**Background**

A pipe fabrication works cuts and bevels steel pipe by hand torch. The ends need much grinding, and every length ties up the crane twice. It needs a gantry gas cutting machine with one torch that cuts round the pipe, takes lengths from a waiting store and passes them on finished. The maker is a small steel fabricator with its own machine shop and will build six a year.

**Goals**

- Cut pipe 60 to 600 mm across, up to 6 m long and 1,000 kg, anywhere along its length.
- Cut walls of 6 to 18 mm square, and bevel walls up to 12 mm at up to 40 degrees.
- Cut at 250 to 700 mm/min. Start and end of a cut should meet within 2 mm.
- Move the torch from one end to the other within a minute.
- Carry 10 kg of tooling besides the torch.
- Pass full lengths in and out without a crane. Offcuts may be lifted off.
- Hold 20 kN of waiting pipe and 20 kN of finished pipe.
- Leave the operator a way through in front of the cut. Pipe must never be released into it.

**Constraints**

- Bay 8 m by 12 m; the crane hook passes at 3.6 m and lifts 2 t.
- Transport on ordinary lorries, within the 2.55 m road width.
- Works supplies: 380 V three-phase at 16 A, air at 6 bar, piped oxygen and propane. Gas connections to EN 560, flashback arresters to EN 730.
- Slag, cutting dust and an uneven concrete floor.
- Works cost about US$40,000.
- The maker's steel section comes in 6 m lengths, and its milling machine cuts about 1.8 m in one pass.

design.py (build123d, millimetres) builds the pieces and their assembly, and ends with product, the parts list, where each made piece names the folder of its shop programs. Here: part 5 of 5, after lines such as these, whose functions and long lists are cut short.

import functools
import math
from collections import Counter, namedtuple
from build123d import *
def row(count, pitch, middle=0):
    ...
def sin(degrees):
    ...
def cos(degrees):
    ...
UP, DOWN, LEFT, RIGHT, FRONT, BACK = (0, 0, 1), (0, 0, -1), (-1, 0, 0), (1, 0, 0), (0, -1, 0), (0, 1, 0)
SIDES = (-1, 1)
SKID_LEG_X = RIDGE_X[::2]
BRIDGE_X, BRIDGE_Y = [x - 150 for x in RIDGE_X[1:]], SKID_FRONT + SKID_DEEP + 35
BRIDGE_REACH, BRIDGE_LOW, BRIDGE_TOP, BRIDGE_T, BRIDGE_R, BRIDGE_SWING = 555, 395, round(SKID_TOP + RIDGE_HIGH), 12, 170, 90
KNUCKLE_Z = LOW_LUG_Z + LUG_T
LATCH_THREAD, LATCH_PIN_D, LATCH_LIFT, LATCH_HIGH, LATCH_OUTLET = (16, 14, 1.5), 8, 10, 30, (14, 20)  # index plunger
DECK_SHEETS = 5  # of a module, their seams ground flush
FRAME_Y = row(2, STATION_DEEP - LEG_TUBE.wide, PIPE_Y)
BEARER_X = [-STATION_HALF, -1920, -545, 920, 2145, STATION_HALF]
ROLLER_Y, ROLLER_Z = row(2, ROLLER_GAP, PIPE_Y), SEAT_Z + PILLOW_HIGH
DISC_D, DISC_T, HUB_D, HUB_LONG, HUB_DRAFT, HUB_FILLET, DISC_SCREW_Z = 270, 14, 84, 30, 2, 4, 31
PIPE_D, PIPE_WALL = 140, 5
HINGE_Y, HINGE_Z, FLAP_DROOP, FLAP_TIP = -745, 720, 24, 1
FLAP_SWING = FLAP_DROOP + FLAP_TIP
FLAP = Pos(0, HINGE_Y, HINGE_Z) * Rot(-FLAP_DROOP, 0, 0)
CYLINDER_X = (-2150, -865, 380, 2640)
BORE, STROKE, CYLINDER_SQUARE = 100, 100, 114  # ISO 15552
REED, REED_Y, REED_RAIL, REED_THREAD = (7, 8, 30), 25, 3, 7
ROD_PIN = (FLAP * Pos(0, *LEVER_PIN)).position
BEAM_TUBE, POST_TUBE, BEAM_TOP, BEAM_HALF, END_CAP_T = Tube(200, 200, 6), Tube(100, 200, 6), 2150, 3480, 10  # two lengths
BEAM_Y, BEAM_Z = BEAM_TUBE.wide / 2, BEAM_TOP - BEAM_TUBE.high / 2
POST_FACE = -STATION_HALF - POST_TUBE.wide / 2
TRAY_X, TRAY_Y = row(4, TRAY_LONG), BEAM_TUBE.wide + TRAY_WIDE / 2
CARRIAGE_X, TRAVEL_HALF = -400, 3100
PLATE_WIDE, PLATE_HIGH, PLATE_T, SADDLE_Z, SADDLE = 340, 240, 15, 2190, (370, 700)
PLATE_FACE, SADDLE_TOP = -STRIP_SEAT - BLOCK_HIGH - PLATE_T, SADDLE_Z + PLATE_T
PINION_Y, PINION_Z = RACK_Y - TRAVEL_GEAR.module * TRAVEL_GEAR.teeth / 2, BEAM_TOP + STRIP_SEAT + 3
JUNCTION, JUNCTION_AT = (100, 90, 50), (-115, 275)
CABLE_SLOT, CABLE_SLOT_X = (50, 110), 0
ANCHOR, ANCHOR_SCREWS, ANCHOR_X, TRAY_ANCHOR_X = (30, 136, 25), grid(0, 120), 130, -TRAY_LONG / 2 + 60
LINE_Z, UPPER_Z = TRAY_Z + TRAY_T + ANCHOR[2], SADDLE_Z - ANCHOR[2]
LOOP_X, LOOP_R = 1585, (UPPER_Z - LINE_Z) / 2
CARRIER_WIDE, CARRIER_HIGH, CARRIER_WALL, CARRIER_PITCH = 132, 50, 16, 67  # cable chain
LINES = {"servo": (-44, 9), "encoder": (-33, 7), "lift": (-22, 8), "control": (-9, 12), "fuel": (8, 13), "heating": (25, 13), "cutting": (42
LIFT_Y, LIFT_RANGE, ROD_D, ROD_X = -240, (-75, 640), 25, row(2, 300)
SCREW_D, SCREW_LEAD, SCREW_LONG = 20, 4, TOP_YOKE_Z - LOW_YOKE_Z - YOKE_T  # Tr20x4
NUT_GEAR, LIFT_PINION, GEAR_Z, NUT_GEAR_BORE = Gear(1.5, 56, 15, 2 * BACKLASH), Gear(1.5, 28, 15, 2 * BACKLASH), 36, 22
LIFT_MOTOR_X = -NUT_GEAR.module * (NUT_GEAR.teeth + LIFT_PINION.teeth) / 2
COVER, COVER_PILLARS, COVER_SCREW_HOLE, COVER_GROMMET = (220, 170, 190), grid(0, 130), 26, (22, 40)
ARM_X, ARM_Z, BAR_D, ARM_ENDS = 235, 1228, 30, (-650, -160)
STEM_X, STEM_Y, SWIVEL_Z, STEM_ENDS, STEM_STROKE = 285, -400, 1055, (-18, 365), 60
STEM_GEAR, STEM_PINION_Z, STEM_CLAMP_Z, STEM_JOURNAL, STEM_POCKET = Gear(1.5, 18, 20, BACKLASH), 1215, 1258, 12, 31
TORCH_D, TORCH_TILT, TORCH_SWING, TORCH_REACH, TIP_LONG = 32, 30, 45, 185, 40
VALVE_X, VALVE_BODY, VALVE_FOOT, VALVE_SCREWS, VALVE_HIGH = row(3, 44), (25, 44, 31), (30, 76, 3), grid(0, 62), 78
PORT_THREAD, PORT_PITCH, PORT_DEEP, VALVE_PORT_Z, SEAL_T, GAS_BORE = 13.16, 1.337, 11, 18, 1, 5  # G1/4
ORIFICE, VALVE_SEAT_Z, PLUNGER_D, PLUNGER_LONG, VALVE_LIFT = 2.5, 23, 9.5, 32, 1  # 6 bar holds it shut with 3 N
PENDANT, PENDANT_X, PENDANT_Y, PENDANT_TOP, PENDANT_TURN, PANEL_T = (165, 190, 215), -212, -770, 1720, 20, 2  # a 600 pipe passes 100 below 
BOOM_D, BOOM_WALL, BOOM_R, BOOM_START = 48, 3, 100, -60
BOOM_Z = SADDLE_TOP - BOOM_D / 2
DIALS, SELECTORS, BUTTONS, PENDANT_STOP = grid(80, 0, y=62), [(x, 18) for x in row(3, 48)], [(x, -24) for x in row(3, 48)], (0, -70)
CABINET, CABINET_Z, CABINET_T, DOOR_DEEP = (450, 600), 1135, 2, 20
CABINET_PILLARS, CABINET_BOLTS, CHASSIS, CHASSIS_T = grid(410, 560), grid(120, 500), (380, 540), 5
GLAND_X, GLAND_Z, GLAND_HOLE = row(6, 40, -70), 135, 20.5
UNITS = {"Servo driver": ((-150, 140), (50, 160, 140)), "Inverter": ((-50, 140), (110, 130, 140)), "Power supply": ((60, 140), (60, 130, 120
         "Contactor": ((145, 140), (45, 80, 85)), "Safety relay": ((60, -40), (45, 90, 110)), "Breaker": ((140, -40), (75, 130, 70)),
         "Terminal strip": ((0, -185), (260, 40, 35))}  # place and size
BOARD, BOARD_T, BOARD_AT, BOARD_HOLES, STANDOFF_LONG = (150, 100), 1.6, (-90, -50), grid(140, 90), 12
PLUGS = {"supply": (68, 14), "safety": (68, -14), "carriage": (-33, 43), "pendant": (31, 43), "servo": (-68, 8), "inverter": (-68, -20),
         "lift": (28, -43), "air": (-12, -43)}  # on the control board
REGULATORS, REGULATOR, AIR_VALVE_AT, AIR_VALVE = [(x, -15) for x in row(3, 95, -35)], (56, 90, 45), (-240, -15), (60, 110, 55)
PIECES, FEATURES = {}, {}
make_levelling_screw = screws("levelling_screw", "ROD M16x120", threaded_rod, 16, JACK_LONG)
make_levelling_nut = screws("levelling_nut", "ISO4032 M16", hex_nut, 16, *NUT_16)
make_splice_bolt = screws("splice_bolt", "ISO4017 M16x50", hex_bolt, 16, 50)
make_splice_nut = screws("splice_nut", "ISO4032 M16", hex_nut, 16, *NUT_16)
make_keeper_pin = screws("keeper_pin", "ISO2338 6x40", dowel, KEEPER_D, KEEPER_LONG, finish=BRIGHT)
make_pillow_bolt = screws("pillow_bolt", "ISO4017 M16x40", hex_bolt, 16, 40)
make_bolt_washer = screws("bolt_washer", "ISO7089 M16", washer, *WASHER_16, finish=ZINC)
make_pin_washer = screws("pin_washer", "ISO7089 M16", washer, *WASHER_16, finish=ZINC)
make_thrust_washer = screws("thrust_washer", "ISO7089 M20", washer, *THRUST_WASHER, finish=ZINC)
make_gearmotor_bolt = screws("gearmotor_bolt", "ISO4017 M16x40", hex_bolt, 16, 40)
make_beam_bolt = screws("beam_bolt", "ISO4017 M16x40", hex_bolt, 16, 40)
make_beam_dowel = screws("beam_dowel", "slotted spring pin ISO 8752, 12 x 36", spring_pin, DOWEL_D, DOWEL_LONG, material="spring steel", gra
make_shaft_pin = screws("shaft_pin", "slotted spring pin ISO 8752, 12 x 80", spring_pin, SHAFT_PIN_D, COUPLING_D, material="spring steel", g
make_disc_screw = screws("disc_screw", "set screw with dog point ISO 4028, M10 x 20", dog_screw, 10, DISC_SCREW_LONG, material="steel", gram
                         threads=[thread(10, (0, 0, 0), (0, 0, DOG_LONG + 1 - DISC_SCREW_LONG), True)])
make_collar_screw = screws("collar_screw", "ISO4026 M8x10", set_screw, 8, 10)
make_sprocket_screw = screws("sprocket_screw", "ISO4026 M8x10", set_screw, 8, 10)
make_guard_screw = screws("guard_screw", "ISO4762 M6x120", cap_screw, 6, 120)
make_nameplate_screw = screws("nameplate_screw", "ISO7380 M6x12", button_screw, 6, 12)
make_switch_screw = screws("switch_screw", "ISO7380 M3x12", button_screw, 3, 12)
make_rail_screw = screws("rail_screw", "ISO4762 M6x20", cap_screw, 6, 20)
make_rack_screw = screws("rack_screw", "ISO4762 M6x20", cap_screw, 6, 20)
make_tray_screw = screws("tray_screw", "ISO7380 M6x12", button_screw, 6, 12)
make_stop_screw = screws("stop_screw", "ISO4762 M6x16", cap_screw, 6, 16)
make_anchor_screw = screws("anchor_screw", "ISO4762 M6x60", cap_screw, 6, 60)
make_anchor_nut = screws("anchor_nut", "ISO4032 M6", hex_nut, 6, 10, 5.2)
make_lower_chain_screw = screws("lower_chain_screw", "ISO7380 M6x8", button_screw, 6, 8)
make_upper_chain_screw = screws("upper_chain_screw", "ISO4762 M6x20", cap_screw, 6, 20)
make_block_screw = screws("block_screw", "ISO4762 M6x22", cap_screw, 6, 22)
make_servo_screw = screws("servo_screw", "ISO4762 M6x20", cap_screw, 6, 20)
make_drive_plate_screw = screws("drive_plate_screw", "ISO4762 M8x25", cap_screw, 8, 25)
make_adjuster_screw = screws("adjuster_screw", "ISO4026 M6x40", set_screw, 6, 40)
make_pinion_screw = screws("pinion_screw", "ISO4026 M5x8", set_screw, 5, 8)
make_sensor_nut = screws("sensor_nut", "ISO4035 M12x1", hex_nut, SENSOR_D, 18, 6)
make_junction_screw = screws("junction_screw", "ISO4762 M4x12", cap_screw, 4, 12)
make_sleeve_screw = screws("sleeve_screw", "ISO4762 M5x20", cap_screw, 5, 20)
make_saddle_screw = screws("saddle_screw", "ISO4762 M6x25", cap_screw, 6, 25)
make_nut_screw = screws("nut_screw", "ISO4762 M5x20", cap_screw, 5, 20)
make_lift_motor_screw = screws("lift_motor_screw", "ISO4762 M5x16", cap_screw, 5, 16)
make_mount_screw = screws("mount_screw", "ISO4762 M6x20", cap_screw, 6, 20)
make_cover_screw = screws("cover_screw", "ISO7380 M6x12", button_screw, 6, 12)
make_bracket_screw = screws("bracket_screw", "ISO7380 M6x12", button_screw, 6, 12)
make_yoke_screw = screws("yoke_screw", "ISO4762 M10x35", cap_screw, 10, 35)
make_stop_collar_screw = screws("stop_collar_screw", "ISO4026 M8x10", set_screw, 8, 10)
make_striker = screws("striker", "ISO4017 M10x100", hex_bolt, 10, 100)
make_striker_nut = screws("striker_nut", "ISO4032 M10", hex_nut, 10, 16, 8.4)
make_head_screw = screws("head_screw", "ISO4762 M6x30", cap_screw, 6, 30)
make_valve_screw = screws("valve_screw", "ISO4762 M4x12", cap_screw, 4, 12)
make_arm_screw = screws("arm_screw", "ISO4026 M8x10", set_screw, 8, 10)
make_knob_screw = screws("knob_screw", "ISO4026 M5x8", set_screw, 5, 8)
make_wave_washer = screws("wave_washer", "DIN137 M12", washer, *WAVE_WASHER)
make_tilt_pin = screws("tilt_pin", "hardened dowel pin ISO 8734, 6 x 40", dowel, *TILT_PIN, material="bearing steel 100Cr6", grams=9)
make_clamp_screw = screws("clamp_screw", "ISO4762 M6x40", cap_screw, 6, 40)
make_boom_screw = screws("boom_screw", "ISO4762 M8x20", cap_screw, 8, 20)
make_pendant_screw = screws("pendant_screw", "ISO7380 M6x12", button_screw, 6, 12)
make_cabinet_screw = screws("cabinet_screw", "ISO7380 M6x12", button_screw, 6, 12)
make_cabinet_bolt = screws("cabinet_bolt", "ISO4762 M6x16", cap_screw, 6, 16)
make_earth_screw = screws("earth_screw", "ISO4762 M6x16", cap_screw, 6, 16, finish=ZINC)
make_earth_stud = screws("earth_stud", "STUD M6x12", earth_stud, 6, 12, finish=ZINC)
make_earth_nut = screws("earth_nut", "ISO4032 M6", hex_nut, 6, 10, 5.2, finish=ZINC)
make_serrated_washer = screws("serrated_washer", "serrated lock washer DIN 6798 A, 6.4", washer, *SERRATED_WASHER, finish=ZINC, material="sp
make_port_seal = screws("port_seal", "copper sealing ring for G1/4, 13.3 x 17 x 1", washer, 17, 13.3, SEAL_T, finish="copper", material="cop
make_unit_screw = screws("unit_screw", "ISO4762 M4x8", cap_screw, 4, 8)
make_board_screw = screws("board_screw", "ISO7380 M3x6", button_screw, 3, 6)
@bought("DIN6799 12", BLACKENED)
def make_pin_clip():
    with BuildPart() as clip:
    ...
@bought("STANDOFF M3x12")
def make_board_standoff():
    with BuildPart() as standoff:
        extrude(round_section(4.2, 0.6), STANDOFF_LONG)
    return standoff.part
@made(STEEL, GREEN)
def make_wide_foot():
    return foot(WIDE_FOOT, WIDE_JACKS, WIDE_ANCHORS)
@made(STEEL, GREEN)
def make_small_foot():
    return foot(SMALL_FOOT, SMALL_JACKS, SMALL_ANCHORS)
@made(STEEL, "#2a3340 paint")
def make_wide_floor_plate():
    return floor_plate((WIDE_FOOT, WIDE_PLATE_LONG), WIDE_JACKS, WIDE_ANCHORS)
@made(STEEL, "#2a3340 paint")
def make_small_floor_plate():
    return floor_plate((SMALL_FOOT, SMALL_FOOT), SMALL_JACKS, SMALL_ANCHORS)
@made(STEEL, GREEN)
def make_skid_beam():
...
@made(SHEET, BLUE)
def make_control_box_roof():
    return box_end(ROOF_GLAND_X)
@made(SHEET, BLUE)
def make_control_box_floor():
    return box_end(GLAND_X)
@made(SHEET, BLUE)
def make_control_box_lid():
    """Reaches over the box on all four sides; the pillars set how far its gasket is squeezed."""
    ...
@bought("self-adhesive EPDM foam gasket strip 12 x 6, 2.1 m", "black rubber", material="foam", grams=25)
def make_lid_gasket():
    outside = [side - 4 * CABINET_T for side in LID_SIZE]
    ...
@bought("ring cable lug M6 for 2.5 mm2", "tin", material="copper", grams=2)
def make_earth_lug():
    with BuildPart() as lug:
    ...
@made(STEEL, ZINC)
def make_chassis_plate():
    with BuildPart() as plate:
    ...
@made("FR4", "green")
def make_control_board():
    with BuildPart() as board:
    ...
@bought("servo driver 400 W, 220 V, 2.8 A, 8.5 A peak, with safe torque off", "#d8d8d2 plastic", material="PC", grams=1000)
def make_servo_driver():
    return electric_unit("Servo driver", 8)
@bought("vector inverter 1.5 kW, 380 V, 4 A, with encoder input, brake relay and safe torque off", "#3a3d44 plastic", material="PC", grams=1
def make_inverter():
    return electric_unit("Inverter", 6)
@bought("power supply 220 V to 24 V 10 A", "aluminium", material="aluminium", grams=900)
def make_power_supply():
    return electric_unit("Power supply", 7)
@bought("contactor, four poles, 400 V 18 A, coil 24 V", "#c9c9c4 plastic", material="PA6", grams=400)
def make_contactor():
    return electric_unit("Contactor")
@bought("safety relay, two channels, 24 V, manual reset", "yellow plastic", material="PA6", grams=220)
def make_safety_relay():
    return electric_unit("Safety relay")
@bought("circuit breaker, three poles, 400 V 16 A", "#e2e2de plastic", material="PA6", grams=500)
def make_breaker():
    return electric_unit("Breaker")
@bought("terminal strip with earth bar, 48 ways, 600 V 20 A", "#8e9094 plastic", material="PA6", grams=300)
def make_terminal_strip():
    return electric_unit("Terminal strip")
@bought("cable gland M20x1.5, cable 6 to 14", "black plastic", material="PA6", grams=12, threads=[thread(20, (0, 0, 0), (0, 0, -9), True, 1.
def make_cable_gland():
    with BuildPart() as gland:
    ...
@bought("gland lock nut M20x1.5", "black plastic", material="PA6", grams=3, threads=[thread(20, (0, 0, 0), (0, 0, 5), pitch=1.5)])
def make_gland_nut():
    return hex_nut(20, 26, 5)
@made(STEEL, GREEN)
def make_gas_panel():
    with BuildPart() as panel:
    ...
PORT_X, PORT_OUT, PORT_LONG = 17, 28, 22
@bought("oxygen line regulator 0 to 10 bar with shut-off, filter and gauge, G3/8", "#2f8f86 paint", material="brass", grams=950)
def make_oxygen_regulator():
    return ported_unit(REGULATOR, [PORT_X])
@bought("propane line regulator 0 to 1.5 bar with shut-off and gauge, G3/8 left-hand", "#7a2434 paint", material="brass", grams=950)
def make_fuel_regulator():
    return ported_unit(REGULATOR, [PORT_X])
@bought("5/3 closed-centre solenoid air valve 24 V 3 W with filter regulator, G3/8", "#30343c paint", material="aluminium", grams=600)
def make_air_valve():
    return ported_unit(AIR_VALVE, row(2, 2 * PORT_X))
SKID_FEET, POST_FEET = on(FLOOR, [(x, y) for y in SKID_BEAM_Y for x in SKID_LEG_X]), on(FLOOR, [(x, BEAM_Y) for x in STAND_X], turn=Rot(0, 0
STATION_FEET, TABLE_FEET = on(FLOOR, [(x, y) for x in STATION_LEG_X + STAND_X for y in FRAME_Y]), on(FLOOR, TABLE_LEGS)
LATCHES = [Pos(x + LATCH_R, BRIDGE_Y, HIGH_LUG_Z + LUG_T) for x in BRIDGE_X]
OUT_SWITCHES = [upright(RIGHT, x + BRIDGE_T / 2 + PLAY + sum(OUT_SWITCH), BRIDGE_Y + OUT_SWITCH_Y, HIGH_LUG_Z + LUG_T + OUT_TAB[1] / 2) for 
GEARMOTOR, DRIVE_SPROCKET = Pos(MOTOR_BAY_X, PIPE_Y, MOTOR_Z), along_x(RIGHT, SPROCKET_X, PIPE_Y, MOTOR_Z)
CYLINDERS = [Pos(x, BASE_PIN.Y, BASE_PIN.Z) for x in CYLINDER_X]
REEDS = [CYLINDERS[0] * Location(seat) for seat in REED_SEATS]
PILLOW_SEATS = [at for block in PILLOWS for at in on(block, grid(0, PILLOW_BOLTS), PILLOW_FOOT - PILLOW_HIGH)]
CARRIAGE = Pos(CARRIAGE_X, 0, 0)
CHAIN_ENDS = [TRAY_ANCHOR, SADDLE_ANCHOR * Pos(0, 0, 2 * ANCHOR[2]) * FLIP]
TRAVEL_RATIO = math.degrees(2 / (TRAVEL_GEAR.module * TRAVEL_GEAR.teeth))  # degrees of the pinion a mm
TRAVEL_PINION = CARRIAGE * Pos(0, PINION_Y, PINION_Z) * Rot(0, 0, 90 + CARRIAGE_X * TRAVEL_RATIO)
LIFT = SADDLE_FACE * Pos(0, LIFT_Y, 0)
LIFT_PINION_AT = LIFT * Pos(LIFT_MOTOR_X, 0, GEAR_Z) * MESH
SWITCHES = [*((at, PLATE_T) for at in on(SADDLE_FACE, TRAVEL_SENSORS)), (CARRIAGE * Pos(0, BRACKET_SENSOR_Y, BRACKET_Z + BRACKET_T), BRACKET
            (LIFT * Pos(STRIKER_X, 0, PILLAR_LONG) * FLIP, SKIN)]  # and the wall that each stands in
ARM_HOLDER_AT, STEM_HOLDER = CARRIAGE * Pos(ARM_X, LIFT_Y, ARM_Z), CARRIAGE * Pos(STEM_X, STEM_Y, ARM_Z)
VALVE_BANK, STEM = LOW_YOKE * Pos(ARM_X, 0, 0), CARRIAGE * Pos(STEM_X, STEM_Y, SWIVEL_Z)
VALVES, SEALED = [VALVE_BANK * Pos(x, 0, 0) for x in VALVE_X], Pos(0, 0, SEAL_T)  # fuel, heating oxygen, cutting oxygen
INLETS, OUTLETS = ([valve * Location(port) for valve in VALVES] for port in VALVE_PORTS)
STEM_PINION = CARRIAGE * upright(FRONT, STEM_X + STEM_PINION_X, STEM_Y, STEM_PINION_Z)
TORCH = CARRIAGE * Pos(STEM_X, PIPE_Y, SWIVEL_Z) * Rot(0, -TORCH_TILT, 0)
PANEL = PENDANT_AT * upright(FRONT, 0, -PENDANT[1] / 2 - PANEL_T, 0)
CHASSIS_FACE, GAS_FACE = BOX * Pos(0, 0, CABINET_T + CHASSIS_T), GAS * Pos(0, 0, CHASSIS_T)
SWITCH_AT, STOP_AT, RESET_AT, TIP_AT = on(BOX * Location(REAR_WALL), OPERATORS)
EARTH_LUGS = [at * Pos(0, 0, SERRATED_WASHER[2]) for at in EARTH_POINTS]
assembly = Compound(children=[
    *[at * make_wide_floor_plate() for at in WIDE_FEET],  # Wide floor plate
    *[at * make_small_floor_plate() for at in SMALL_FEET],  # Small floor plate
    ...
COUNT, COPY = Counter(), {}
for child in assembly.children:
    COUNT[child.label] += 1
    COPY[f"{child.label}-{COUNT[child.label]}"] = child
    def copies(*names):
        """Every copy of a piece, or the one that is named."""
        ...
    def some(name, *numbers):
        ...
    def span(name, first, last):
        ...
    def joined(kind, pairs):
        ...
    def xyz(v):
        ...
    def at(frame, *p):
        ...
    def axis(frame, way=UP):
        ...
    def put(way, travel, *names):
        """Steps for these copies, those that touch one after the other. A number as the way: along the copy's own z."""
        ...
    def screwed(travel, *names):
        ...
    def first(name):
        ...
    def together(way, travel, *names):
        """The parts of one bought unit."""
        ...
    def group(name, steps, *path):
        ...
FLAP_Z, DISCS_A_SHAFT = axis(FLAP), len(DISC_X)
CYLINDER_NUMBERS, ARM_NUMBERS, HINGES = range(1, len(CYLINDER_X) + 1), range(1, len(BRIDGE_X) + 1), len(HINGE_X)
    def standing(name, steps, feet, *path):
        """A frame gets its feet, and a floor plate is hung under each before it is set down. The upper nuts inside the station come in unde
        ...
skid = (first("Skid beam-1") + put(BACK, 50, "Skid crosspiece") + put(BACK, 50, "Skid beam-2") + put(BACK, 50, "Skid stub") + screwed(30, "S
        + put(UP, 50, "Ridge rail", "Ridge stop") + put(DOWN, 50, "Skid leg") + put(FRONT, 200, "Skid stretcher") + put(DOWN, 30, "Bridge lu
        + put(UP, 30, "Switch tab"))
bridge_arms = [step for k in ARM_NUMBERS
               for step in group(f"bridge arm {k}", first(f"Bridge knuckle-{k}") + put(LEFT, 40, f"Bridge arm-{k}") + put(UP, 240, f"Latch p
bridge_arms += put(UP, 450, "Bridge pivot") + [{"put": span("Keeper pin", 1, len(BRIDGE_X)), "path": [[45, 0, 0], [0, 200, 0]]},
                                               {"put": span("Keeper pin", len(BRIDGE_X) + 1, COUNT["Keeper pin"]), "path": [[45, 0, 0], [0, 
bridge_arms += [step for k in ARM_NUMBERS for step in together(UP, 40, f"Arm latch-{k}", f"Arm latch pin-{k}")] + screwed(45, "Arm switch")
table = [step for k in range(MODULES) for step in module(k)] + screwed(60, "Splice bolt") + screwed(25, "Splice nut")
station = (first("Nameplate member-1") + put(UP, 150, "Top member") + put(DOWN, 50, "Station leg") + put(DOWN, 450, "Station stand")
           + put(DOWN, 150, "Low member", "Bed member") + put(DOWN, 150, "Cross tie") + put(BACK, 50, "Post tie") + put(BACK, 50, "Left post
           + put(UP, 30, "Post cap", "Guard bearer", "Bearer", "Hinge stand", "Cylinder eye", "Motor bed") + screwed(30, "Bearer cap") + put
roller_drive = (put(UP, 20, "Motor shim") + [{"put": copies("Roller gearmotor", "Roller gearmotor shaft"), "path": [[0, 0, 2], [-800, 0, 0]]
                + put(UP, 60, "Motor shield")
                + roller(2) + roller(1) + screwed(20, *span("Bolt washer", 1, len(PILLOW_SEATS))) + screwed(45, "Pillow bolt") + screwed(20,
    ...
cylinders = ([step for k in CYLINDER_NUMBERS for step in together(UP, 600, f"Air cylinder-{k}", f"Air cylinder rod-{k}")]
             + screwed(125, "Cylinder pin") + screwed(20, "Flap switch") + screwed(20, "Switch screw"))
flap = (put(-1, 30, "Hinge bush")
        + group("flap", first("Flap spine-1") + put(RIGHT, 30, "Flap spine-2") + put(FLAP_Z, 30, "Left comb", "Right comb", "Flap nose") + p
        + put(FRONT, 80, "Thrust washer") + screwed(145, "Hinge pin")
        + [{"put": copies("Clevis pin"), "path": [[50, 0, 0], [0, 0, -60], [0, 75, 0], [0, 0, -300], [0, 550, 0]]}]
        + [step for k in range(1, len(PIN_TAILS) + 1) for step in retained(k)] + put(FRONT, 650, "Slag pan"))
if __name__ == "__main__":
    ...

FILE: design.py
    beam = (group("beam", first("Left beam-1") + put(RIGHT, 30, "Right beam") + screwed(30, "Beam cap") + put(DOWN, 30, "Beam pad") + screwed(30, "Rail strip", "Rack strip"), (0, 0, 100))
            + screwed(20, *span("Bolt washer", len(PILLOW_SEATS) + 1, COUNT["Bolt washer"])) + screwed(45, "Beam bolt") + put(DOWN, 50, "Beam dowel")
            + screwed(30, "Guide rail", "Short guide rail") + screwed(30, "Rail screw") + screwed(30, "Rack") + screwed(30, "Rack screw")
            + put(BACK, 30, "Cable tray") + screwed(20, "Tray screw") + put(UP, 150, *span("Cable anchor", 1, 2)) + screwed(70, *span("Anchor screw", 1, 2)) + screwed(15, "Anchor nut"))

    def switch(k):
        return screwed(55, f"Limit switch-{k}") + screwed(50, f"Sensor nut-{k}")

    lift_nut = (first("Nut housing-1") + together(DOWN, 40, "Bearing outer ring-1", "Bearing inner ring-1") + together(DOWN, 30, "Bearing outer ring-2", "Bearing inner ring-2")
                + put(UP, 60, "Nut gear") + put(DOWN, 20, "Lock nut") + put(UP, 20, "Lead nut") + screwed(30, "Nut screw"))
    lift_drive = (first("Motor mount-1") + together(UP, 60, "Lift motor-1", "Lift motor shaft-1") + screwed(25, "Lift motor screw")
                  + put(DOWN, 40, "Lift pinion") + screwed(15, "Pinion screw-2"))
    lift_cover = first("Lift cover-1") + put(BACK, 20, "Lift cover back") + put(BACK, 15, "Grommet") + switch(4)
    travel_drive = (first("Drive plate-1") + together(UP, 90, "Travel servo-1", "Travel servo shaft-1") + screwed(30, "Servo screw")
                    + put(DOWN, 50, "Travel pinion") + screwed(15, "Pinion screw-1"))
    sleeves = [step for k in (1, 2) for step in group(f"sleeve {k}", first(f"Guide sleeve-{k}") + put(DOWN, 70, f"Ball bushing-{k}") + put(UP, 70, f"Ball bushing-{k + 2}")
                                                     + put(UP, 20, f"Bushing circlip-{k}"), (0, 0, 30))]
    carriage = ([step for k in (3, 4, 1, 2) for step in put(LEFT, BEAM_HALF + CARRIAGE_X + 200, f"Guide block-{k}")]
                + group("carriage", first("Saddle-1") + put(DOWN, 30, "Carriage plate") + put(FRONT, 30, "Gusset") + put(FRONT, 30, "Grab bar") + put(UP, 30, "Mesh adjuster")
                        + put(DOWN, 30, *some("Cable anchor", 4, 3)) + screwed(70, *span("Anchor screw", 3, 4)) + switch(1) + switch(2), (0, 0, 300))
                + screwed(35, "Block screw") + group("travel drive", travel_drive, (0, 0, 100)) + screwed(35, "Drive plate screw") + screwed(45, "Adjuster screw")
                + put(UP, 30, "Junction box") + screwed(20, "Junction screw") + screwed(20, "End stop") + screwed(25, "Stop screw") + screwed(20, "Buffer")
                + put(RIGHT, 250, "Cable chain") + screwed(30, "Lower chain screw", "Upper chain screw"))
    lift = (sleeves + screwed(30, "Sleeve screw") + group("lift nut", lift_nut, (0, 0, 30)) + put(UP, 30, "Motor pillar", *span("Cover pillar", 1, 2)) + screwed(35, "Saddle screw")
            + group("lift drive", lift_drive, (0, 0, 70)) + screwed(30, "Mount screw") + group("lift cover", lift_cover, (0, 0, 210)) + screwed(20, "Cover screw")
            + put(FRONT, 20, "Limit bracket") + screwed(20, "Bracket screw") + switch(3) + put(UP, 1200, "Lift rod", "Lead screw")
            + put(UP, 200, *span("Stop collar", 1, 2)) + put(DOWN, 300, *span("Stop collar", 3, 4)) + screwed(15, "Stop collar screw") + put(DOWN, 20, "Low yoke")
            + group("top yoke", first("Top yoke-1") + put(DOWN, 20, "Striker nut") + screwed(130, "Striker"), (0, 0, 30))
            + screwed(45, "Yoke screw"))

    GASES = {"fuel": 1, "heating": 2, "cutting": 3}  # and the number of each one's valve
    stem_slide = (first("Stem holder-1") + put(BACK, 50, "Drag washer-1") + put(DOWN, 260, "Torch stem") + put(BACK, 90, "Stem pinion")
                  + screwed(25, "Drag washer-2") + screwed(25, "Wave washer") + screwed(25, "Stem knob") + screwed(15, "Knob screw") + screwed(35, "Stem clamp screw"))
    valves = [step for k in GASES.values() for step in together(UP, 30, f"Gas valve-{k}", f"Gas valve plunger-{k}")]
    head = (put(DOWN, 20, "Arm holder") + screwed(40, "Head screw") + valves + screwed(40, "Valve screw") + screwed(10, "Port seal")
            + screwed(15, "Fuel nipple", "Fuel arrester", "Hose nipple", "Flashback arrester")
            + put(FRONT, 120, "Torch arm") + group("stem slide", stem_slide, (0, -320, 0)) + screwed(20, "Arm screw")
            + group("torch", first("Torch clamp-1") + put(BACK, 45, "Tilt pin") + put(BACK, 20, "Friction washer") + screwed(190, "Cutting torch") + screwed(45, "Clamp screw") + put(-1, 20, "Cutting nozzle"), (0, -40, 0))
            + screwed(55, "Swivel lever"))

    def operators(*names):
        return screwed(55, *names)

    PANEL_OUT, ON_PANEL = axis(PANEL), len(DIALS + SELECTORS + BUTTONS) + 1
    panel = first("Pendant panel-1") + operators("Speed dial", "Jog switch", *span("Push button", 1, len(BUTTONS)), "Stop button-1") + screwed(50, *span("Panel nut", 1, ON_PANEL))
    pendant = (group("pendant boom", first("Pendant boom-1") + put(UP, 20, "Boom plate") + put(DOWN, 20, "Pendant flange", "Pendant case") + put(-1, 20, "Pendant side") + screwed(20, "Boom grommet"), (0, 0, 60), (120, 0, 0), (0, 0, 900))
               + screwed(30, "Boom screw") + put(PANEL_OUT, 200, *span("Cover pillar", 3, 6)) + screwed(20, *span("Pendant screw", 1, 4))
               + group("pendant panel", panel, PANEL_OUT * 60) + screwed(20, *span("Pendant screw", 5, 8)))

    def earthed(k):
        return put(-1, 20, f"Earth stud-{k}") + screwed(20, f"Serrated washer-{k + 1}", f"Earth lug-{k + 1}") + screwed(20, f"Earth nut-{k}")

    cabinet = (first("Control box-1") + put(UP, 20, "Control box roof") + put(DOWN, 20, "Control box floor") + earthed(1) + screwed(15, "Cable gland") + screwed(15, "Gland nut")
               + screwed(200, *span("Cover pillar", 7, 10)) + screwed(20, *span("Cabinet screw", 1, 4)))
    chassis = (first("Chassis plate-1") + put(LEFT, 20, "Board standoff") + screwed(20, "Control board") + screwed(12, "Board screw"))
    in_walls = operators("Main switch", "Stop button-2", *span("Push button", len(BUTTONS) + 1, COUNT["Push button"])) + screwed(50, *span("Panel nut", ON_PANEL + 1, COUNT["Panel nut"]))
    controls = (group("control box", cabinet, (-30, 0, 0)) + group("chassis", chassis, (-200, 0, 0)) + screwed(20, "Gas panel") + screwed(25, "Cabinet bolt")
                + screwed(20, "Serrated washer-1", "Earth lug-1") + screwed(25, "Earth screw") + in_walls + screwed(200, *UNITS) + screwed(20, "Oxygen regulator", "Fuel regulator", "Air valve") + screwed(15, "Unit screw")
                + group("lid", first("Control box lid-1") + earthed(2) + screwed(30, "Lid gasket"), (-60, 0, 0)) + screwed(20, *span("Cabinet screw", 5, 8)))

    order = (standing("station", station, STATION_FEET + POST_FEET, (0, 0, 100)) + cylinders + roller_drive + flap + table
             + beam + carriage + pendant + lift + head + controls + standing("skid", skid, SKID_FEET, (0, 0, 100)) + bridge_arms
             + [{"put": copies("Long pipe", "Short pipe"), "path": [[-200, 0, 0], [0, 0, 200]]}])

    # ======== Joins

    LEGS = ("Station leg", "Station stand")
    joins = joined("weld", {
        "Skid beam": ("Skid cap", "Skid crosspiece", "Skid stub", "Skid leg", "Latch lug", "Ridge stop"), "Latch lug": ("Switch tab",),
        "Ridge rail": ("Skid crosspiece", "Skid stub"), "Skid stretcher": ("Skid leg", "Bridge lug"), "Bridge knuckle": ("Bridge arm", "Latch plate"),
        "Wide foot": ("Skid leg", "Left post", "Right post"), "Small foot": ("Table leg", *LEGS),
        "Table girder": ("Table joist", "Table leg", "Girder cap", "Splice lug"), "Rim cap": ("Front side rim", "Side rim"), "Table joist": ("Deck sheet", "Table apron"),
        "Deck sheet": ("Front side rim", "Side rim", "Back rim"),
        "Top member": ("Top member", "Nameplate member", *LEGS, "Bearer", "Hinge stand"), "Nameplate member": (*LEGS, "Bearer", "Hinge stand"),
        "Low member": LEGS, "Bed member": (*LEGS, "Motor bed"), "Cross tie": (*LEGS, "Low member", "Cylinder eye"), "Post tie": ("Station stand", "Left post", "Right post"),
        "Bearer": ("Station stand", "Bearer cap", "Pillow seat"), "Guard bearer": ("Station stand", "Bearer cap", "Pillow seat"), "Post cap": ("Left post", "Right post"),
        "Guard face": ("Guard band", "Guard floor", "Guard spacer"), "Control box": ("Control box roof", "Control box floor"),
        "Flap spine": ("Flap spine", "Flap ear", "Flap lever"), "Flap spine-1": ("Left comb", "Flap nose-1"), "Flap spine-2": ("Right comb", "Flap nose-2"),
        "Left comb": ("Right comb", "Flap lever"), "Right comb": ("Flap lever",),
        "Left beam": ("Right beam", "Beam cap", "Beam pad", "Rail strip", "Rack strip"), "Right beam": ("Beam cap", "Beam pad", "Rail strip", "Rack strip"),
        "Saddle": ("Carriage plate", "Gusset", "Mesh adjuster"), "Carriage plate": ("Gusset", "Grab bar"), "Lift cover": ("Lift cover back",),
        "Pendant boom": ("Boom plate", "Pendant flange"), "Pendant case": ("Pendant flange", "Pendant side"),
    }) + joined("press", {
        "Hinge bush": ("Hinge stand",), "Bearing inner ring": ("Nut gear",), "Keeper pin": ("Bridge pivot",),
        "Shaft pin": ("Drive shaft", "Tail shaft", "Shaft coupling", "Roller sprocket"), "Beam dowel": ("Beam pad", "Post cap"), "Board standoff": ("Chassis plate",), "Tilt pin": ("Torch clamp",),
        "Boom grommet": ("Pendant boom",), "Earth stud-1": ("Control box",), "Earth stud-2": ("Control box lid",),
    }) + joined("clamp", {"Torch clamp": ("Cutting torch",)}) + joined("glue", {"Lid gasket": ("Control box lid",)}) + joined("snap", {
        "Pin clip": ("Hinge pin", "Cylinder pin", "Clevis pin"), "Bushing circlip": ("Guide sleeve",),
    }) + joined("rests", {
        "Motor shield": ("Top member", "Nameplate member"), "Slag pan": ("Low member",),
    })

    # ======== What moves

    def shaft_line(k):
        each = lambda name, count: span(name, (k - 1) * count + 1, k * count)
        return [copy for name, count in (("Drive shaft", 1), ("Tail shaft", 1), ("Shaft coupling", 1), ("Roller sprocket", 1), ("Shaft pin", 3), ("Roller disc", DISCS_A_SHAFT),
                                         ("Disc screw", DISCS_A_SHAFT), ("Pillow bearing", len(BEARER_X)), ("Collar screw", len(BEARER_X))) for copy in each(name, count)]

    def retainers(k):
        return [f"Pin washer-{HINGES + k}", f"Pin clip-{HINGES + k}"]

    PIPES = {"long pipe": "Long pipe-1", "short pipe 1": "Short pipe-1", "short pipe 2": "Short pipe-2"}
    bodies = {
        "frame": ["Left post-1"],
        "carriage": copies("Guide block", "Carriage plate", "Block screw", "Saddle", "Gusset", "Grab bar", "Mesh adjuster", "Adjuster screw", "Drive plate", "Drive plate screw",
                           "Travel servo", "Servo screw", "Junction box", "Junction screw", "Limit switch", "Sensor nut", *span("Cable anchor", 3, 4), *span("Anchor screw", 3, 4), "Cable chain-2", "Upper chain screw",
                           "Guide sleeve", "Ball bushing", "Bushing circlip", "Sleeve screw", "Nut housing", "Bearing outer ring", "Motor pillar", "Saddle screw", "Motor mount", "Mount screw",
                           "Lift motor", "Lift motor screw", *span("Cover pillar", 1, 6), "Lift cover", "Lift cover back", "Grommet", "Cover screw", "Limit bracket", "Bracket screw",
                           "Boom plate", "Boom screw", "Pendant boom", "Boom grommet", "Pendant flange", "Pendant case", "Pendant side", "Pendant panel", "Pendant screw",
                           "Speed dial", "Jog switch", *span("Push button", 1, len(BUTTONS)), "Stop button-1", *span("Panel nut", 1, ON_PANEL)),
        "travel pinion": copies("Travel servo shaft", "Travel pinion", "Pinion screw-1"),
        "lift": copies("Lift rod", "Stop collar", "Stop collar screw", "Lead screw", "Low yoke", "Top yoke", "Yoke screw", "Striker", "Striker nut", "Arm holder", "Head screw", "Gas valve", "Valve screw",
                       "Drag washer", "Port seal", "Fuel nipple", "Fuel arrester", "Hose nipple", "Flashback arrester", "Torch arm", "Arm screw", "Stem holder", "Stem clamp screw"),
        "lift nut": copies("Nut gear", "Bearing inner ring", "Lock nut", "Lead nut", "Nut screw"),
        "lift pinion": copies("Lift motor shaft", "Lift pinion", "Pinion screw-2"),
        "stem": copies("Torch stem"),
        "stem knob": copies("Stem pinion", "Wave washer", "Stem knob", "Knob screw"),
        "torch": copies("Torch clamp", "Clamp screw", "Cutting torch", "Cutting nozzle", "Swivel lever", "Friction washer", "Tilt pin"),
        **{f"{name} valve": [f"Gas valve plunger-{k}"] for name, k in GASES.items()},
        "front roller": shaft_line(1),
        "rear roller": shaft_line(2),
        "roller motor": copies("Roller gearmotor shaft", "Drive sprocket", "Sprocket screw"),
        "flap": copies("Left comb", "Right comb", "Flap nose", "Flap spine", "Flap ear", "Flap lever", "Thrust washer", "Hinge pin", *span("Pin washer", 1, HINGES), *span("Pin clip", 1, HINGES)),
        **{f"barrel {k}": [f"Air cylinder-{k}", f"Cylinder pin-{k}", *retainers(k), *copies("Flap switch", "Switch screw") * (k == 1)] for k in CYLINDER_NUMBERS},
        **{f"rod {k}": [f"Air cylinder rod-{k}", f"Clevis pin-{k}", *retainers(len(CYLINDER_X) + k)] for k in CYLINDER_NUMBERS},
        **{f"bridge arm {k}": [f"Bridge arm-{k}", f"Bridge knuckle-{k}", f"Latch plate-{k}"] for k in ARM_NUMBERS},
        **{f"arm latch {k}": [f"Arm latch pin-{k}"] for k in ARM_NUMBERS},
        **{name: [copy] for name, copy in PIPES.items()},
    }

    def joint(name, kind, base, where, way, moves=None, **more):
        return {"name": name, "type": kind, "on": base, "moves": moves or name, "at": xyz(where), "axis": xyz(way), **more}

    TRAVEL_RANGE = [side * TRAVEL_HALF - CARRIAGE_X for side in SIDES]
    STEM_RATIO = math.radians(STEM_GEAR.module * STEM_GEAR.teeth / 2)  # mm a degree of the knob
    ARMS_OUT, PIPE_LIFT_WAY = {f"bridge arm {k}": BRIDGE_SWING for k in ARM_NUMBERS}, (0, -sin(30), cos(30))
    joints = [
        joint("travel", "slide", "frame", (CARRIAGE_X, 0, BEAM_Z), RIGHT, "carriage", range=TRAVEL_RANGE),
        joint("travel pinion", "hinge", "carriage", TRAVEL_PINION.position, UP),
        joint("lift", "slide", "carriage", LIFT.position, UP, range=list(LIFT_RANGE)),
        joint("lift nut", "hinge", "carriage", LIFT.position, DOWN),
        joint("lift pinion", "hinge", "carriage", LIFT_PINION_AT.position, UP),
        joint("stem", "slide", "lift", STEM_HOLDER.position, UP, range=[-STEM_STROKE, STEM_STROKE], holds_by=["Stem clamp screw-1", "Torch stem-1"]),
        joint("stem knob", "hinge", "lift", STEM_PINION.position, BACK, range=[side * STEM_STROKE / STEM_RATIO for side in SIDES], holds_by=["Wave washer-1", "Drag washer-2"]),
        joint("torch tilt", "hinge", "stem", TORCH.position, FRONT, "torch", range=[side * TORCH_SWING - TORCH_TILT for side in SIDES], holds_by=["Friction washer-1", "Torch stem-1"]),
        *[joint(f"{name} valve", "slide", "lift", at(valve, 0, 0, VALVE_SEAT_Z), UP, range=[0, VALVE_LIFT]) for name, valve in zip(GASES, VALVES)],
        joint("rollers", "hinge", "frame", (0, ROLLER_Y[0], ROLLER_Z), RIGHT, "front roller"),
        joint("rear roller", "hinge", "frame", (0, ROLLER_Y[1], ROLLER_Z), RIGHT),
        joint("roller motor", "hinge", "frame", DRIVE_SPROCKET.position, RIGHT),
        joint("flap", "hinge", "frame", FLAP.position, RIGHT, range=[0, FLAP_SWING]),
        *[joint(f"barrel {k}", "hinge", "frame", base.position, RIGHT) for k, base in enumerate(CYLINDERS, 1)],
        *[joint(f"rod {k}", "slide", f"barrel {k}", base.position, UP, range=[0, STROKE]) for k, base in enumerate(CYLINDERS, 1)],
        *[joint(f"arm latch {k}", "slide", "frame", latch.position, UP, range=[0, LATCH_LIFT], holds_by="hand") for k, latch in enumerate(LATCHES, 1)],
        *[joint(f"bridge arm {k}", "hinge", "frame", (x, BRIDGE_Y, KNUCKLE_Z), DOWN, range=[0, BRIDGE_SWING], after={f"arm latch {k}": LATCH_LIFT},
                holds_by=[f"Arm latch pin-{k}", f"Latch plate-{k}"]) for k, x in enumerate(BRIDGE_X, 1)],
        *[joint(name, "turn-slide", "frame", COPY[copy].position, PIPE_LIFT_WAY, about=RIGHT, range={"slide": [0, 280]}, loose=True, after={"lift": LIFT_RANGE[1]}) for name, copy in PIPES.items()],
    ]
    stops = [
        *[{"joint": "travel", "at": end, "between": ["Saddle-1", buffer]} for end, buffer in zip(TRAVEL_RANGE, copies("Buffer"))],
        {"joint": "lift", "at": LIFT_RANGE[0], "between": ["Stop collar-1", "Guide sleeve-1"]},
        {"joint": "lift", "at": LIFT_RANGE[1], "between": ["Stop collar-3", "Saddle-1"]},
        *[{"joint": "torch tilt", "at": side * TORCH_SWING - TORCH_TILT, "between": ["Tilt pin-1", "Torch stem-1"]} for side in SIDES],
        *[{"joint": "stem", "at": side * STEM_STROKE, "between": ["Torch stem-1", "Stem clamp screw-1"]} for side in SIDES],
        *[{"joint": f"bridge arm {k}", "at": end, "between": [f"Bridge arm-{k}", f"Latch lug-{k}"]} for k in ARM_NUMBERS for end in (0, BRIDGE_SWING)],
    ]
    couples = [
        {"follows": "travel pinion", "drive": "travel", "ratio": TRAVEL_RATIO, "between": ["Travel pinion-1", "Rack-1"]},
        # Screw and nut are bought as a pair, and their thread is drawn as a plain cylinder
        {"follows": "lift nut", "drive": "lift", "ratio": 360 / SCREW_LEAD, "between": ["Lead nut-1", "Lead screw-1"], "unit": True},
        {"follows": "lift pinion", "drive": "lift nut", "ratio": NUT_GEAR.teeth / LIFT_PINION.teeth, "between": ["Lift pinion-1", "Nut gear-1"]},
        {"follows": "stem", "drive": "stem knob", "ratio": STEM_RATIO, "between": ["Torch stem-1", "Stem pinion-1"]},
        {"follows": "roller motor", "drive": "rollers", "between": ["Drive sprocket-1", "Roller sprocket-1"], "belt": "Roller chain-1"},
        {"follows": "rear roller", "drive": "roller motor", "between": ["Roller sprocket-2", "Drive sprocket-1"], "belt": "Roller chain-2"},
    ]

    # ======== Cables and hoses

    def cable(d, colour, *runs, bend=5):
        """Each run is a body and corners on it. The corners are rounded to so many diameters, or as far as their legs allow."""
        corners = [(body, Vector(p)) for body, *points in runs for p in points]
        legs = [b - a for (_, a), (_, b) in zip(corners, corners[1:])]
        room = [leg.length * (0.95 if k in (0, len(legs) - 1) else 0.49) for k, leg in enumerate(legs)]
        through = [(*corners[0], legs[0])]
        for k, (body, corner) in enumerate(corners[1:-1]):
            before, after = legs[k].normalized(), legs[k + 1].normalized()
            back = min(bend * d * max(math.tan(math.radians(before.get_angle(after)) / 2), 0.2), room[k], room[k + 1])
            through += [(body, corner - before * back, before), (body, corner + after * back, after)]
        through.append((*corners[-1], legs[-1]))
        return {"d": d, "finish": colour + " rubber", "through": [[body, xyz(p), xyz(way.normalized())] for body, p, way in through]}

    def within(frame, *points):
        return [at(frame, *p) for p in points]

    def wire(d, frame, *points, body="frame", colour="black"):
        return cable(d, colour, (body, *within(frame, *points)))

    # Supply: 380 V three-phase with neutral and earth, 16 A, through a bottom gland to the terminal strip, the main switch and the breaker.
    #   380 V, 4 A: contactor > inverter > roller motor and its brake (one cable); the motor's encoder returns to the inverter.
    #   220 V, 2.8 A (8.5 A peak): contactor > servo driver > travel servo ("servo" line); its encoder returns by the "encoder" line.
    #   24 V, 10 A: breaker > power supply > safety relay and control board (5 A fuse). The shut box sheds its 90 W through its walls, at 17 K.
    #   Earth: the strip's earth bar > a screw through chassis and post, a stud in the box and one in the lid, each on bare metal; each motor cable has an earth core.
    # Control board: H-bridge, 5 A peak > lift motor (3.3 A rated), with its encoder ("lift" line); five outputs of 0.35 A > three gas valves and the air valve's two coils;
    #   speed and run signals > servo driver and inverter; inputs < four limit switches and the pendant ("control" line, junction box), two flap switches, and the switched 24 V.
    # Tipping: the air valve's raise coil is wired in series with the tip button, the switches of the four arm latches and the four that the swung-out arms push in. The button is on the control box, outside the aisle,
    #   and the flap rises only while it is held; the board completes the circuit only with the lift up, the gas shut and the rollers at rest.
    #   The pendant can only lower the flap. Lift, travel and rollers stay barred until the lower flap switch is made.
    # Stop: both stop buttons lie in the safety relay's two channels. It drops the contactor, the safe torque off inputs of both drives, and the 24 V of all the board's outputs,
    #   so the drives stop, the brake falls in, the gas valves shut and the air valve holds the flap where it is. The board senses that 24 V and clears every output when it drops,
    #   so the reset button starts nothing: gas and drives each need a new command.
    # Gas and air come from the works' lines. Hose ferrules and the tees to the cylinders are left out
    # The pendant's devices and the gas valves' coils each have their own cores; they are drawn as one chain of wires
    COLOURS = {"fuel": "#6e1c1c", "heating": "#20402c", "cutting": "#20402c"}
    LANE = {name: TRAY_Y + y for name, (y, d) in LINES.items()}
    GAS_OUT = {name: at(GAS_FACE, x + PORT_X, y + REGULATOR[1] / 2 + PORT_LONG, PORT_OUT) for name, (x, y) in zip(("cutting", "heating", "fuel"), REGULATORS)}
    WIRE_Z = 160

    def terminal(name, side, x=0, level=WIRE_Z):
        """From a unit's lower or upper terminals up to the level where the wires run, on the chassis plate."""
        (px, py), size = UNITS[name]
        return [(px + x, py + side * size[1] * 7 / 16, z) for z in (0.75 * size[2], level)]

    def plug(name, level=WIRE_Z):
        return [(*moved([PLUGS[name]], *BOARD_AT)[0], z) for z in (STANDOFF_LONG + BOARD_T - CHASSIS_T, level)]

    def to_gland(start, side, k):
        """From a terminal in the control box out through one of its glands."""
        x, z = GLAND_X[k], GLAND_Z - CABINET_T - CHASSIS_T
        return within(CHASSIS_FACE, *start, (x, side * 232, start[-1][2]), (x, side * 268, z), (x, side * (CABINET[1] / 2 + 75), z))

    def rolling_loop(y, out=0):
        """The corners of a half octagon round the loop."""
        r = (LOOP_R + out) / cos(22.5)
        return [(LOOP_X + r * sin(a), y, LINE_Z + LOOP_R - r * cos(a)) for a in row(4, 45, 90)]

    def tray_line(name, start, end, *more, **words):
        """Up to the tray, along it, round the rolling loop and up through the saddle."""
        y, d = LANE[name], LINES[name][1]
        return cable(d, COLOURS.get(name, "black"), ("frame", *start, (start[-1].X, y, LINE_Z - 110), (start[-1].X, y, LINE_Z), *rolling_loop(y)),
                     ("carriage", *within(CARRIAGE, (ANCHOR_X + 60, y, UPPER_Z + 0.1), (CABLE_SLOT_X, y, UPPER_Z), *end)), *more, **words)

    SERVO_PLUG_Y, SERVO_PLUG_Z = PINION_Y + 44, SERVO_Z + SERVO_AXIS
    GROMMET_Z, JUNCTION_Z = SADDLE_TOP + COVER[2] / 2 + COVER_GROMMET[1], SADDLE_TOP + 38
    JUNCTION_X, JUNCTION_Y = JUNCTION_AT[0], JUNCTION_AT[1] - JUNCTION[1] / 2
    cables = [
        *[tray_line(name, to_gland(terminal("Servo driver", 1, x), 1, k), [(0, LANE[name], SERVO_PLUG_Z), (plug_x, LANE[name], SERVO_PLUG_Z), (plug_x, SERVO_PLUG_Y, SERVO_PLUG_Z)])
          for name, x, k, plug_x in zip(("servo", "encoder"), (12, -12), (1, 0), SERVO_PLUGS)],
        tray_line("lift", to_gland(plug("lift", 172), 1, 2), [(0, LANE["lift"], GROMMET_Z - 40), (LIFT_MOTOR_X - 3, PINION_Y + 60, GROMMET_Z), (LIFT_MOTOR_X - 3, LIFT_Y + 24, GROMMET_Z)]),
        tray_line("control", to_gland(terminal("Terminal strip", 1, GLAND_X[3]), 1, 3), [(0, LANE["control"], JUNCTION_Z), (JUNCTION_X + JUNCTION[0] / 2, LANE["control"], JUNCTION_Z)]),
    ]

    # The cable chain's two side bands, between its end links
    LINK_END = ANCHOR[0] / 2 + CARRIER_PITCH
    cables += [cable(CARRIER_WALL, "black", ("frame", at(CHAIN_ENDS[0], LINK_END, y, CARRIER_HIGH / 2 - out), *rolling_loop(TRAY_Y + y, out)),
                     ("carriage", *(at(CHAIN_ENDS[1], LINK_END + x, -y, CARRIER_HIGH / 2 - out) for x in (CARRIER_PITCH, 0))), bend=7)
               for y in row(2, CARRIER_WIDE - CARRIER_WALL) for out in row(3, CARRIER_WALL)]

    def hanging(y, x):
        """The free loop from the saddle's edge down to the valves, which takes up the lift."""
        return within(CARRIAGE, (SADDLE[0] / 2 + 25, y, SADDLE_TOP + 10), (490, y, 1930)), ("lift", *within(CARRIAGE, (490, y, 1580), (x + 30, y, 1440)))

    PORT_Y = VALVE_BODY[1] / 2 + SEAL_T
    upper, lower = hanging(-125, ARM_X)
    cables.append(cable(6, "black", ("carriage", *within(CARRIAGE, (JUNCTION_X + 30, JUNCTION_Y, JUNCTION_Z), (JUNCTION_X + 10, 20, JUNCTION_Z), (100, -110, JUNCTION_Z)), *upper), lower,
                        ("lift", *within(VALVE_BANK, (VALVE_X[2], 0, VALVE_HIGH + 50), (VALVE_X[2], 0, VALVE_HIGH))), bend=60))
    cables += [wire(3, VALVE_BANK, (a + 4, 0, VALVE_HIGH), (a + 4, 0, VALVE_HIGH + 16), (b - 4, 0, VALVE_HIGH + 16), (b - 4, 0, VALVE_HIGH), body="lift") for a, b in zip(VALVE_X, VALVE_X[1:])]
    for k, (name, valve_x) in enumerate(zip(GASES, VALVE_X)):
        lane, over, start = 160 + 14 * k, SADDLE_TOP + 45 + 8 * k, GAS_OUT[name]
        upper, lower = hanging(-110 + 14 * k, ARM_X + valve_x)
        cables.append(tray_line(name, [start, start + Vector(0, 0, 50), start + Vector(-20 * k - 10, 30, 75)],
                                [(0, LANE[name], over), (lane - 40, LANE[name], over), (lane - 40, -110 + 14 * k, over)], ("carriage", *upper), lower,
                                ("lift", *within(VALVE_BANK, (valve_x, 145 + 14 * k, VALVE_PORT_Z), (valve_x, PORT_Y + NIPPLE_LONG, VALVE_PORT_Z))), bend=30))
        tip, port = -PORT_Y - ARRESTER_LONG, (TORCH_PORTS[k], TORCH_PORT_Y, TORCH_PORT_Z)
        cables.append(cable(LINES[name][1], "#b03a48" if name == "fuel" else "#3a44a8",
                            ("lift", *within(VALVE_BANK, (valve_x, tip, VALVE_PORT_Z), (valve_x, tip - 50, VALVE_PORT_Z), (valve_x / 2 - 20, tip - 60, 180), (valve_x / 2 - 70, tip - 280, 90))),
                            ("torch", *within(TORCH, Vector(port) + Vector(-50, -120, 110), Vector(port) + Vector(0, -90, 0), port)), bend=12))
        inlet = at(GAS_FACE, REGULATORS[2 - k][0] + PORT_X, REGULATORS[0][1] - REGULATOR[1] / 2 - PORT_LONG, PORT_OUT)
        x, y, z = inlet.X - 45, 470 + 20 * k, 1455 + 17 * k
        cables.append(cable(13, COLOURS[name], ("frame", inlet, (inlet.X, inlet.Y, z), (x, 300, z), (x, y, z), (x, y, 7), (x - 450, y, 7))))

    # Limit switches and pendant
    from_junction = lambda x: (JUNCTION_X + x, JUNCTION_Y, JUNCTION_Z)
    (left, _), (right, _), (upper, _), (lower, _) = [(at(CARRIAGE.inverse() * place, 0, 0, 18), wall) for place, wall in SWITCHES]
    cables += [wire(4, CARRIAGE, *points, body="carriage") for points in (
        [from_junction(-35), (left.X, left.Y, JUNCTION_Z + 5), left],
        [from_junction(10), (JUNCTION_X + 10, right.Y, JUNCTION_Z + 15), (right.X, right.Y, JUNCTION_Z + 15), right],
        [from_junction(-20), (JUNCTION_X - 20, -10, JUNCTION_Z + 25), (-100, -80, JUNCTION_Z + 25), (-118, -200, JUNCTION_Z), (-118, -365, JUNCTION_Z), (-118, -365, 2100), (0, upper.Y, 2040), upper],
        [from_junction(-5), (JUNCTION_X - 5, 60, JUNCTION_Z + 40), (LIFT_MOTOR_X + 4, -100, GROMMET_Z), (LIFT_MOTOR_X + 4, LIFT_Y + 43, GROMMET_Z), (lower.X, LIFT_Y + 43, GROMMET_Z), (lower.X, lower.Y, GROMMET_Z), lower])]
    DEVICES = [*DIALS, *SELECTORS[::-1], *BUTTONS, PENDANT_STOP]
    cables.append(cable(9, "black", ("carriage", *within(CARRIAGE, (JUNCTION_X - JUNCTION[0] / 2, JUNCTION_AT[1], JUNCTION_Z), (PENDANT_X, JUNCTION_AT[1], JUNCTION_Z), (PENDANT_X, 40, JUNCTION_Z),
                                                         (PENDANT_X, BOOM_START + 30, BOOM_Z), (PENDANT_X, PENDANT_Y, BOOM_Z)),
                                     *within(PANEL, (0, DIALS[0][1], -PANEL_T - PENDANT[1] / 2), (*DIALS[0], -BUTTON_BACK - 25), (*DIALS[0], -BUTTON_BACK))), bend=11))
    cables += [wire(2.5, PANEL, (a[0] + 4, a[1], -BUTTON_BACK), (a[0] + 4, a[1], -BUTTON_BACK - 16), (b[0] - 4, b[1], -BUTTON_BACK - 16), (b[0] - 4, b[1], -BUTTON_BACK), body="carriage")
               for a, b in zip(DEVICES, DEVICES[1:])]

    # In the control box
    def on_chassis(frame, *points):
        return within(CHASSIS_FACE.inverse() * frame, *points)

    def on_wall(place, x, level=WIRE_Z):
        """From the back of a device in the box's wall up to the level where the wires run."""
        start, out = on_chassis(place, (x, 0, -BUTTON_BACK), (x, 0, -BUTTON_BACK - 22))
        return [start, out, (out.X, out.Y, level)]

    cables += [wire(d, CHASSIS_FACE, *a, *b[::-1]) for d, a, b in (
        (6, terminal("Terminal strip", 1, 110), on_wall(SWITCH_AT, 5)),
        (6, terminal("Breaker", 1, 25, 150), on_wall(SWITCH_AT, -5, 150)),
        (6, terminal("Breaker", 1, 0, 130), terminal("Contactor", -1, 0, 130)),
        (4, terminal("Breaker", 1, -25, 140), terminal("Power supply", -1, 15, 140)),
        (6, terminal("Contactor", 1, 10, 172), terminal("Inverter", 1, 25, 172)),
        (4, terminal("Contactor", -1, -14, 178), terminal("Servo driver", -1, 12, 178)),
        (3, terminal("Power supply", -1, -5, 145), terminal("Safety relay", 1, -5, 145)),
        (3, terminal("Safety relay", 1, 14, 125), terminal("Contactor", -1, 14, 125)),
        (3, terminal("Safety relay", 1, -16, 168), on_wall(STOP_AT, 0, 168)),
        (3, terminal("Safety relay", -1, 12, 150), on_wall(RESET_AT, 0, 150)),
        (3, terminal("Safety relay", 1, 2, 153), terminal("Servo driver", -1, 0, 153)),
        (3, terminal("Safety relay", 1, 8, 160), terminal("Inverter", -1, 12, 160)),
        (3, terminal("Terminal strip", 1, -105, 110), on_wall(TIP_AT, 0, 110)),
        (5, terminal("Terminal strip", 1, -65, 55), plug("air", 55)),
        (4, terminal("Terminal strip", 1, 70, 120), terminal("Power supply", -1, 5, 120)),
        (4, terminal("Terminal strip", 1, 90, 118), terminal("Contactor", -1, 7, 118)),
        (4, terminal("Safety relay", -1, -10, 125), plug("safety", 125)),
        (4, terminal("Power supply", -1, -22, 135), plug("supply", 135)),
        (4, terminal("Servo driver", -1, -12, 135), plug("servo", 135)),
        (4, terminal("Inverter", -1, -10, 135), plug("inverter", 135)),
        (6, terminal("Terminal strip", 1, -20, 70), plug("pendant", 70)),
        (6, terminal("Terminal strip", 1, -90, 85), plug("carriage", 85)))]

    for lug, x, level in zip(EARTH_LUGS, (18, -120, 120), (150, 50, 100)):
        start, out = on_chassis(lug, (0, 18, 2), (0, 40, 2))
        cables.append(wire(4, CHASSIS_FACE, *terminal("Terminal strip", 1, x, level), (out.X, out.Y, level), out, start, colour="#9acd32"))

    # Mains, roller motor and flap
    MOTOR_BOX, MOTOR_END, UNDER = at(GEARMOTOR, 260, 135, -60), at(GEARMOTOR, 500, 0, -35), FRAME_Y[1] + 80
    mains, power, signal, coil, sensing, latching = [to_gland(start, -1, k) for k, start in enumerate((
        terminal("Terminal strip", -1, -110, 75), terminal("Inverter", -1, -40), terminal("Inverter", -1, 30), *(terminal("Terminal strip", -1, x, 100) for x in GLAND_X[3:])))]
    AIR_IN, *AIR_OUT = [at(GAS_FACE, AIR_VALVE_AT[0] + x, AIR_VALVE_AT[1] + side * (AIR_VALVE[1] / 2 + PORT_LONG), PORT_OUT) for x, side in ((PORT_X, -1), (PORT_X, 1), (-PORT_X, 1))]
    AIR_COIL = at(GAS_FACE, AIR_VALVE_AT[0] - AIR_VALVE[0] / 2, AIR_VALVE_AT[1], PORT_OUT)
    cables += [
        cable(13, "black", ("frame", *mains, (mains[-1].X, mains[-1].Y, 7), (mains[-1].X - 200, 440, 7), (mains[-1].X - 400, 440, 7)), bend=12),
        cable(11, "black", ("frame", *power, (power[-1].X, power[-1].Y, MOTOR_BOX.Z), (power[-1].X, UNDER, MOTOR_BOX.Z), (MOTOR_BOX.X, UNDER, MOTOR_BOX.Z), MOTOR_BOX)),
        cable(7, "black", ("frame", *signal, (signal[-1].X, signal[-1].Y, 305), (signal[-1].X, UNDER, 305), (MOTOR_END.X + 60, UNDER, 305), (MOTOR_END.X + 60, MOTOR_END.Y, MOTOR_END.Z - 20), MOTOR_END - Vector(0, 0, 20))),
        cable(6, "black", ("frame", *coil, (POST_FACE - 70, coil[-1].Y + 60, coil[-1].Z - 40), (AIR_COIL.X, 400, coil[-1].Z), (AIR_COIL.X, 400, AIR_COIL.Z), AIR_COIL)),
        cable(12, "#2f9fd8", ("frame", AIR_IN, (AIR_IN.X, AIR_IN.Y, 1470), (AIR_IN.X + 12, 530, 1470), (AIR_IN.X + 12, 530, 5), (AIR_IN.X - 495, 530, 5))),
    ]
    for k, (outlet, port_z) in enumerate(zip(AIR_OUT, PORT_Z)):
        y, z, last = 450 - 25 * k, 250 + 25 * k, len(CYLINDERS) - 1
        branch = lambda n: (f"barrel {n + 1}", *within(CYLINDERS[n], (0, CYLINDER_SQUARE / 2 + 80, port_z), (0, CYLINDER_SQUARE / 2 + 20, port_z)))
        tee = lambda n: [(CYLINDER_X[n], UNDER, z), (CYLINDER_X[n], FRAME_Y[1] - 100, z)]
        cables.append(cable(12, "#2f9fd8", ("frame", outlet, (outlet.X, outlet.Y, 1760 - 20 * k), (outlet.X, y, 1760 - 20 * k), (outlet.X, y, z), (outlet.X, UNDER, z), *tee(last)), branch(last)))
        cables += [cable(12, "#2f9fd8", ("frame", *tee(n)), branch(n)) for n in range(last)]

    # Flap switches and arm latches
    DUCT_Z = -20  # the latches' cable crosses the aisle in a floor duct
    reed_out = lambda reed, z: within(reed, (0, z, REED[0]), (0, z, REED[0] + 25))
    latch_out = lambda latch, x: within(latch, (x, -LATCH_OUTLET[0], LATCH_OUTLET[1]), (x, -LATCH_OUTLET[0] - 15, LATCH_OUTLET[1]))
    to_reed, to_latch, LEG_SIDE = reed_out(REEDS[0], -8)[::-1], latch_out(LATCHES[0], -2)[::-1], SKID_LEG_X[0] + 40
    cables += [
        cable(6, "black", ("frame", *sensing, (sensing[-1].X, UNDER, 600), (sensing[-1].X, UNDER, 325), (to_reed[0].X, UNDER, 325)), ("barrel 1", *to_reed)),
        cable(3, "black", ("barrel 1", *reed_out(REEDS[0], 8), *reed_out(REEDS[1], -8)[::-1])),
        cable(6, "black", ("frame", *latching, (latching[-1].X, UNDER + 20, 600), (latching[-1].X, UNDER + 20, 345), (LEG_SIDE, UNDER + 20, 345), (LEG_SIDE, UNDER + 20, DUCT_Z),
                           (LEG_SIDE, BRIDGE_Y + 70, DUCT_Z), (LEG_SIDE, BRIDGE_Y + 70, 130), (LEG_SIDE, to_latch[0].Y, 190), (LEG_SIDE, to_latch[0].Y, to_latch[0].Z), (to_latch[0].X - 40, to_latch[0].Y, to_latch[0].Z), to_latch[1])),
        *[cable(4, "black", ("frame", *latch_out(a, 2), *latch_out(b, -2)[::-1])) for a, b in zip(LATCHES, LATCHES[1:])],
        *[cable(2.5, "black", ("frame", *within(a, (2, -LATCH_OUTLET[0], LATCH_OUTLET[1] + 3.5), (2, -26, LATCH_OUTLET[1] + 3.5), (30, -26, LATCH_OUTLET[1] + 3.5)),
                               *within(b, (0, 0, 40), (0, 0, 18)))) for a, b in zip(LATCHES, OUT_SWITCHES)],
    ]

    def cut(turns):
        """The discs roll the pipes round under the flame."""
        return {"rollers": 360 * turns * PIPE_D / DISC_D, **{f"{name}.turn": -360 * turns for name in PIPES}}

    GAS_ON, GAS_OFF = ({f"{name} valve": opening for name in GASES} for opening in (VALVE_LIFT, 0))
    UNLATCHED, LATCHED = ({f"arm latch {k}": lift for k in ARM_NUMBERS} for lift in (LATCH_LIFT, 0))
    flows = [{"of": gas, "bar": bar, "in": xyz(at(inlet, 0, 0, NIPPLE_LONG - 2)), "out": xyz(at(outlet, 0, 0, ARRESTER_LONG - 2)),
              "open": {f"{name} valve": VALVE_LIFT}, "shut": {f"{name} valve": 0}, "bore": 2}
             for name, inlet, outlet, gas, bar in zip(GASES, INLETS, OUTLETS, ("propane", "oxygen", "oxygen"), (0.5, 3, 6))]

    product = {
        "name": "gantry gas cutting machine",
        "yearly": 6,
        "pieces": PIECES,
        "bodies": bodies,
        "joins": joins,
        "joints": joints,
        "stops": stops,
        "loops": [{"between": [f"rod {k}", "flap"], "at": [x, ROD_PIN.Y, ROD_PIN.Z], "axis": RIGHT} for k, x in enumerate(CYLINDER_X, 1)],
        "couples": couples,
        "drives": [
            # Slides are rated in N and mm/s, hinges in N m and degrees a second. The servo driver's torque limit keeps the travel to what its pinion bears.
            {"joint": "travel", "by": ["Travel servo-1", "Travel servo shaft-1"], "rated": 1000, "peak": 2000, "speed": 125, "brake": False},
            {"joint": "lift", "by": ["Lift motor-1", "Lift motor shaft-1"], "rated": 620, "peak": 900, "speed": 25, "brake": False},
            # The inverter's torque limit keeps the gearmotor to what the chains bear.
            {"joint": "rollers", "by": ["Roller gearmotor-1", "Roller gearmotor shaft-1"], "rated": 500, "peak": 750, "speed": 43, "brake": True},
            {"joint": "flap", "by": ["Air cylinder-2", "Air cylinder rod-2"], "rated": 3800, "peak": 4200, "speed": 20, "brake": False},
        ],
        # The payload is what the lift may carry on its arm besides this torch; the nozzle itself touches nothing
        "tools": [{"on": "Cutting nozzle-1", "at": xyz(at(TORCH, 0, 0, -TORCH_REACH)), "payload_kg": 10}],
        "cables": cables,
        "order": order,
        "show": [
            {"move": GAS_ON, "seconds": 0.1},
            {"move": cut(1), "seconds": 1, "steady": True},
            {"move": {"lift": 400, **GAS_OFF}, "seconds": 0.7},
            {"move": {"travel": -2200}, "seconds": 1.5},
            {"move": {"lift": 0, **GAS_ON}, "seconds": 0.7},
            {"move": cut(2), "seconds": 1, "steady": True},
            {"move": {"lift": 400, **GAS_OFF, **UNLATCHED}, "seconds": 0.4},
            {"move": ARMS_OUT, "seconds": 0.6},
            {"move": LATCHED, "seconds": 0.1},
            {"move": {"flap": 9}, "seconds": 0.3, "steady": True},
            {"move": {"flap": FLAP_DROOP, **{f"{name}.slide": 67 for name in PIPES}}, "seconds": 0.5, "steady": True},
        ],
        "carries": [{"on": copies("Ridge rail"), "newtons": 20000}, {"on": span("Deck sheet", 1, DECK_SHEETS), "newtons": 20000}],
        "spec": {"grams": 6000000, "volts": 380, "watts": 2300, "flows": flows},
        "stands": False,
        "mounted": copies("Wide floor plate", "Small floor plate"),  # their floor anchors and grout are left out
    }
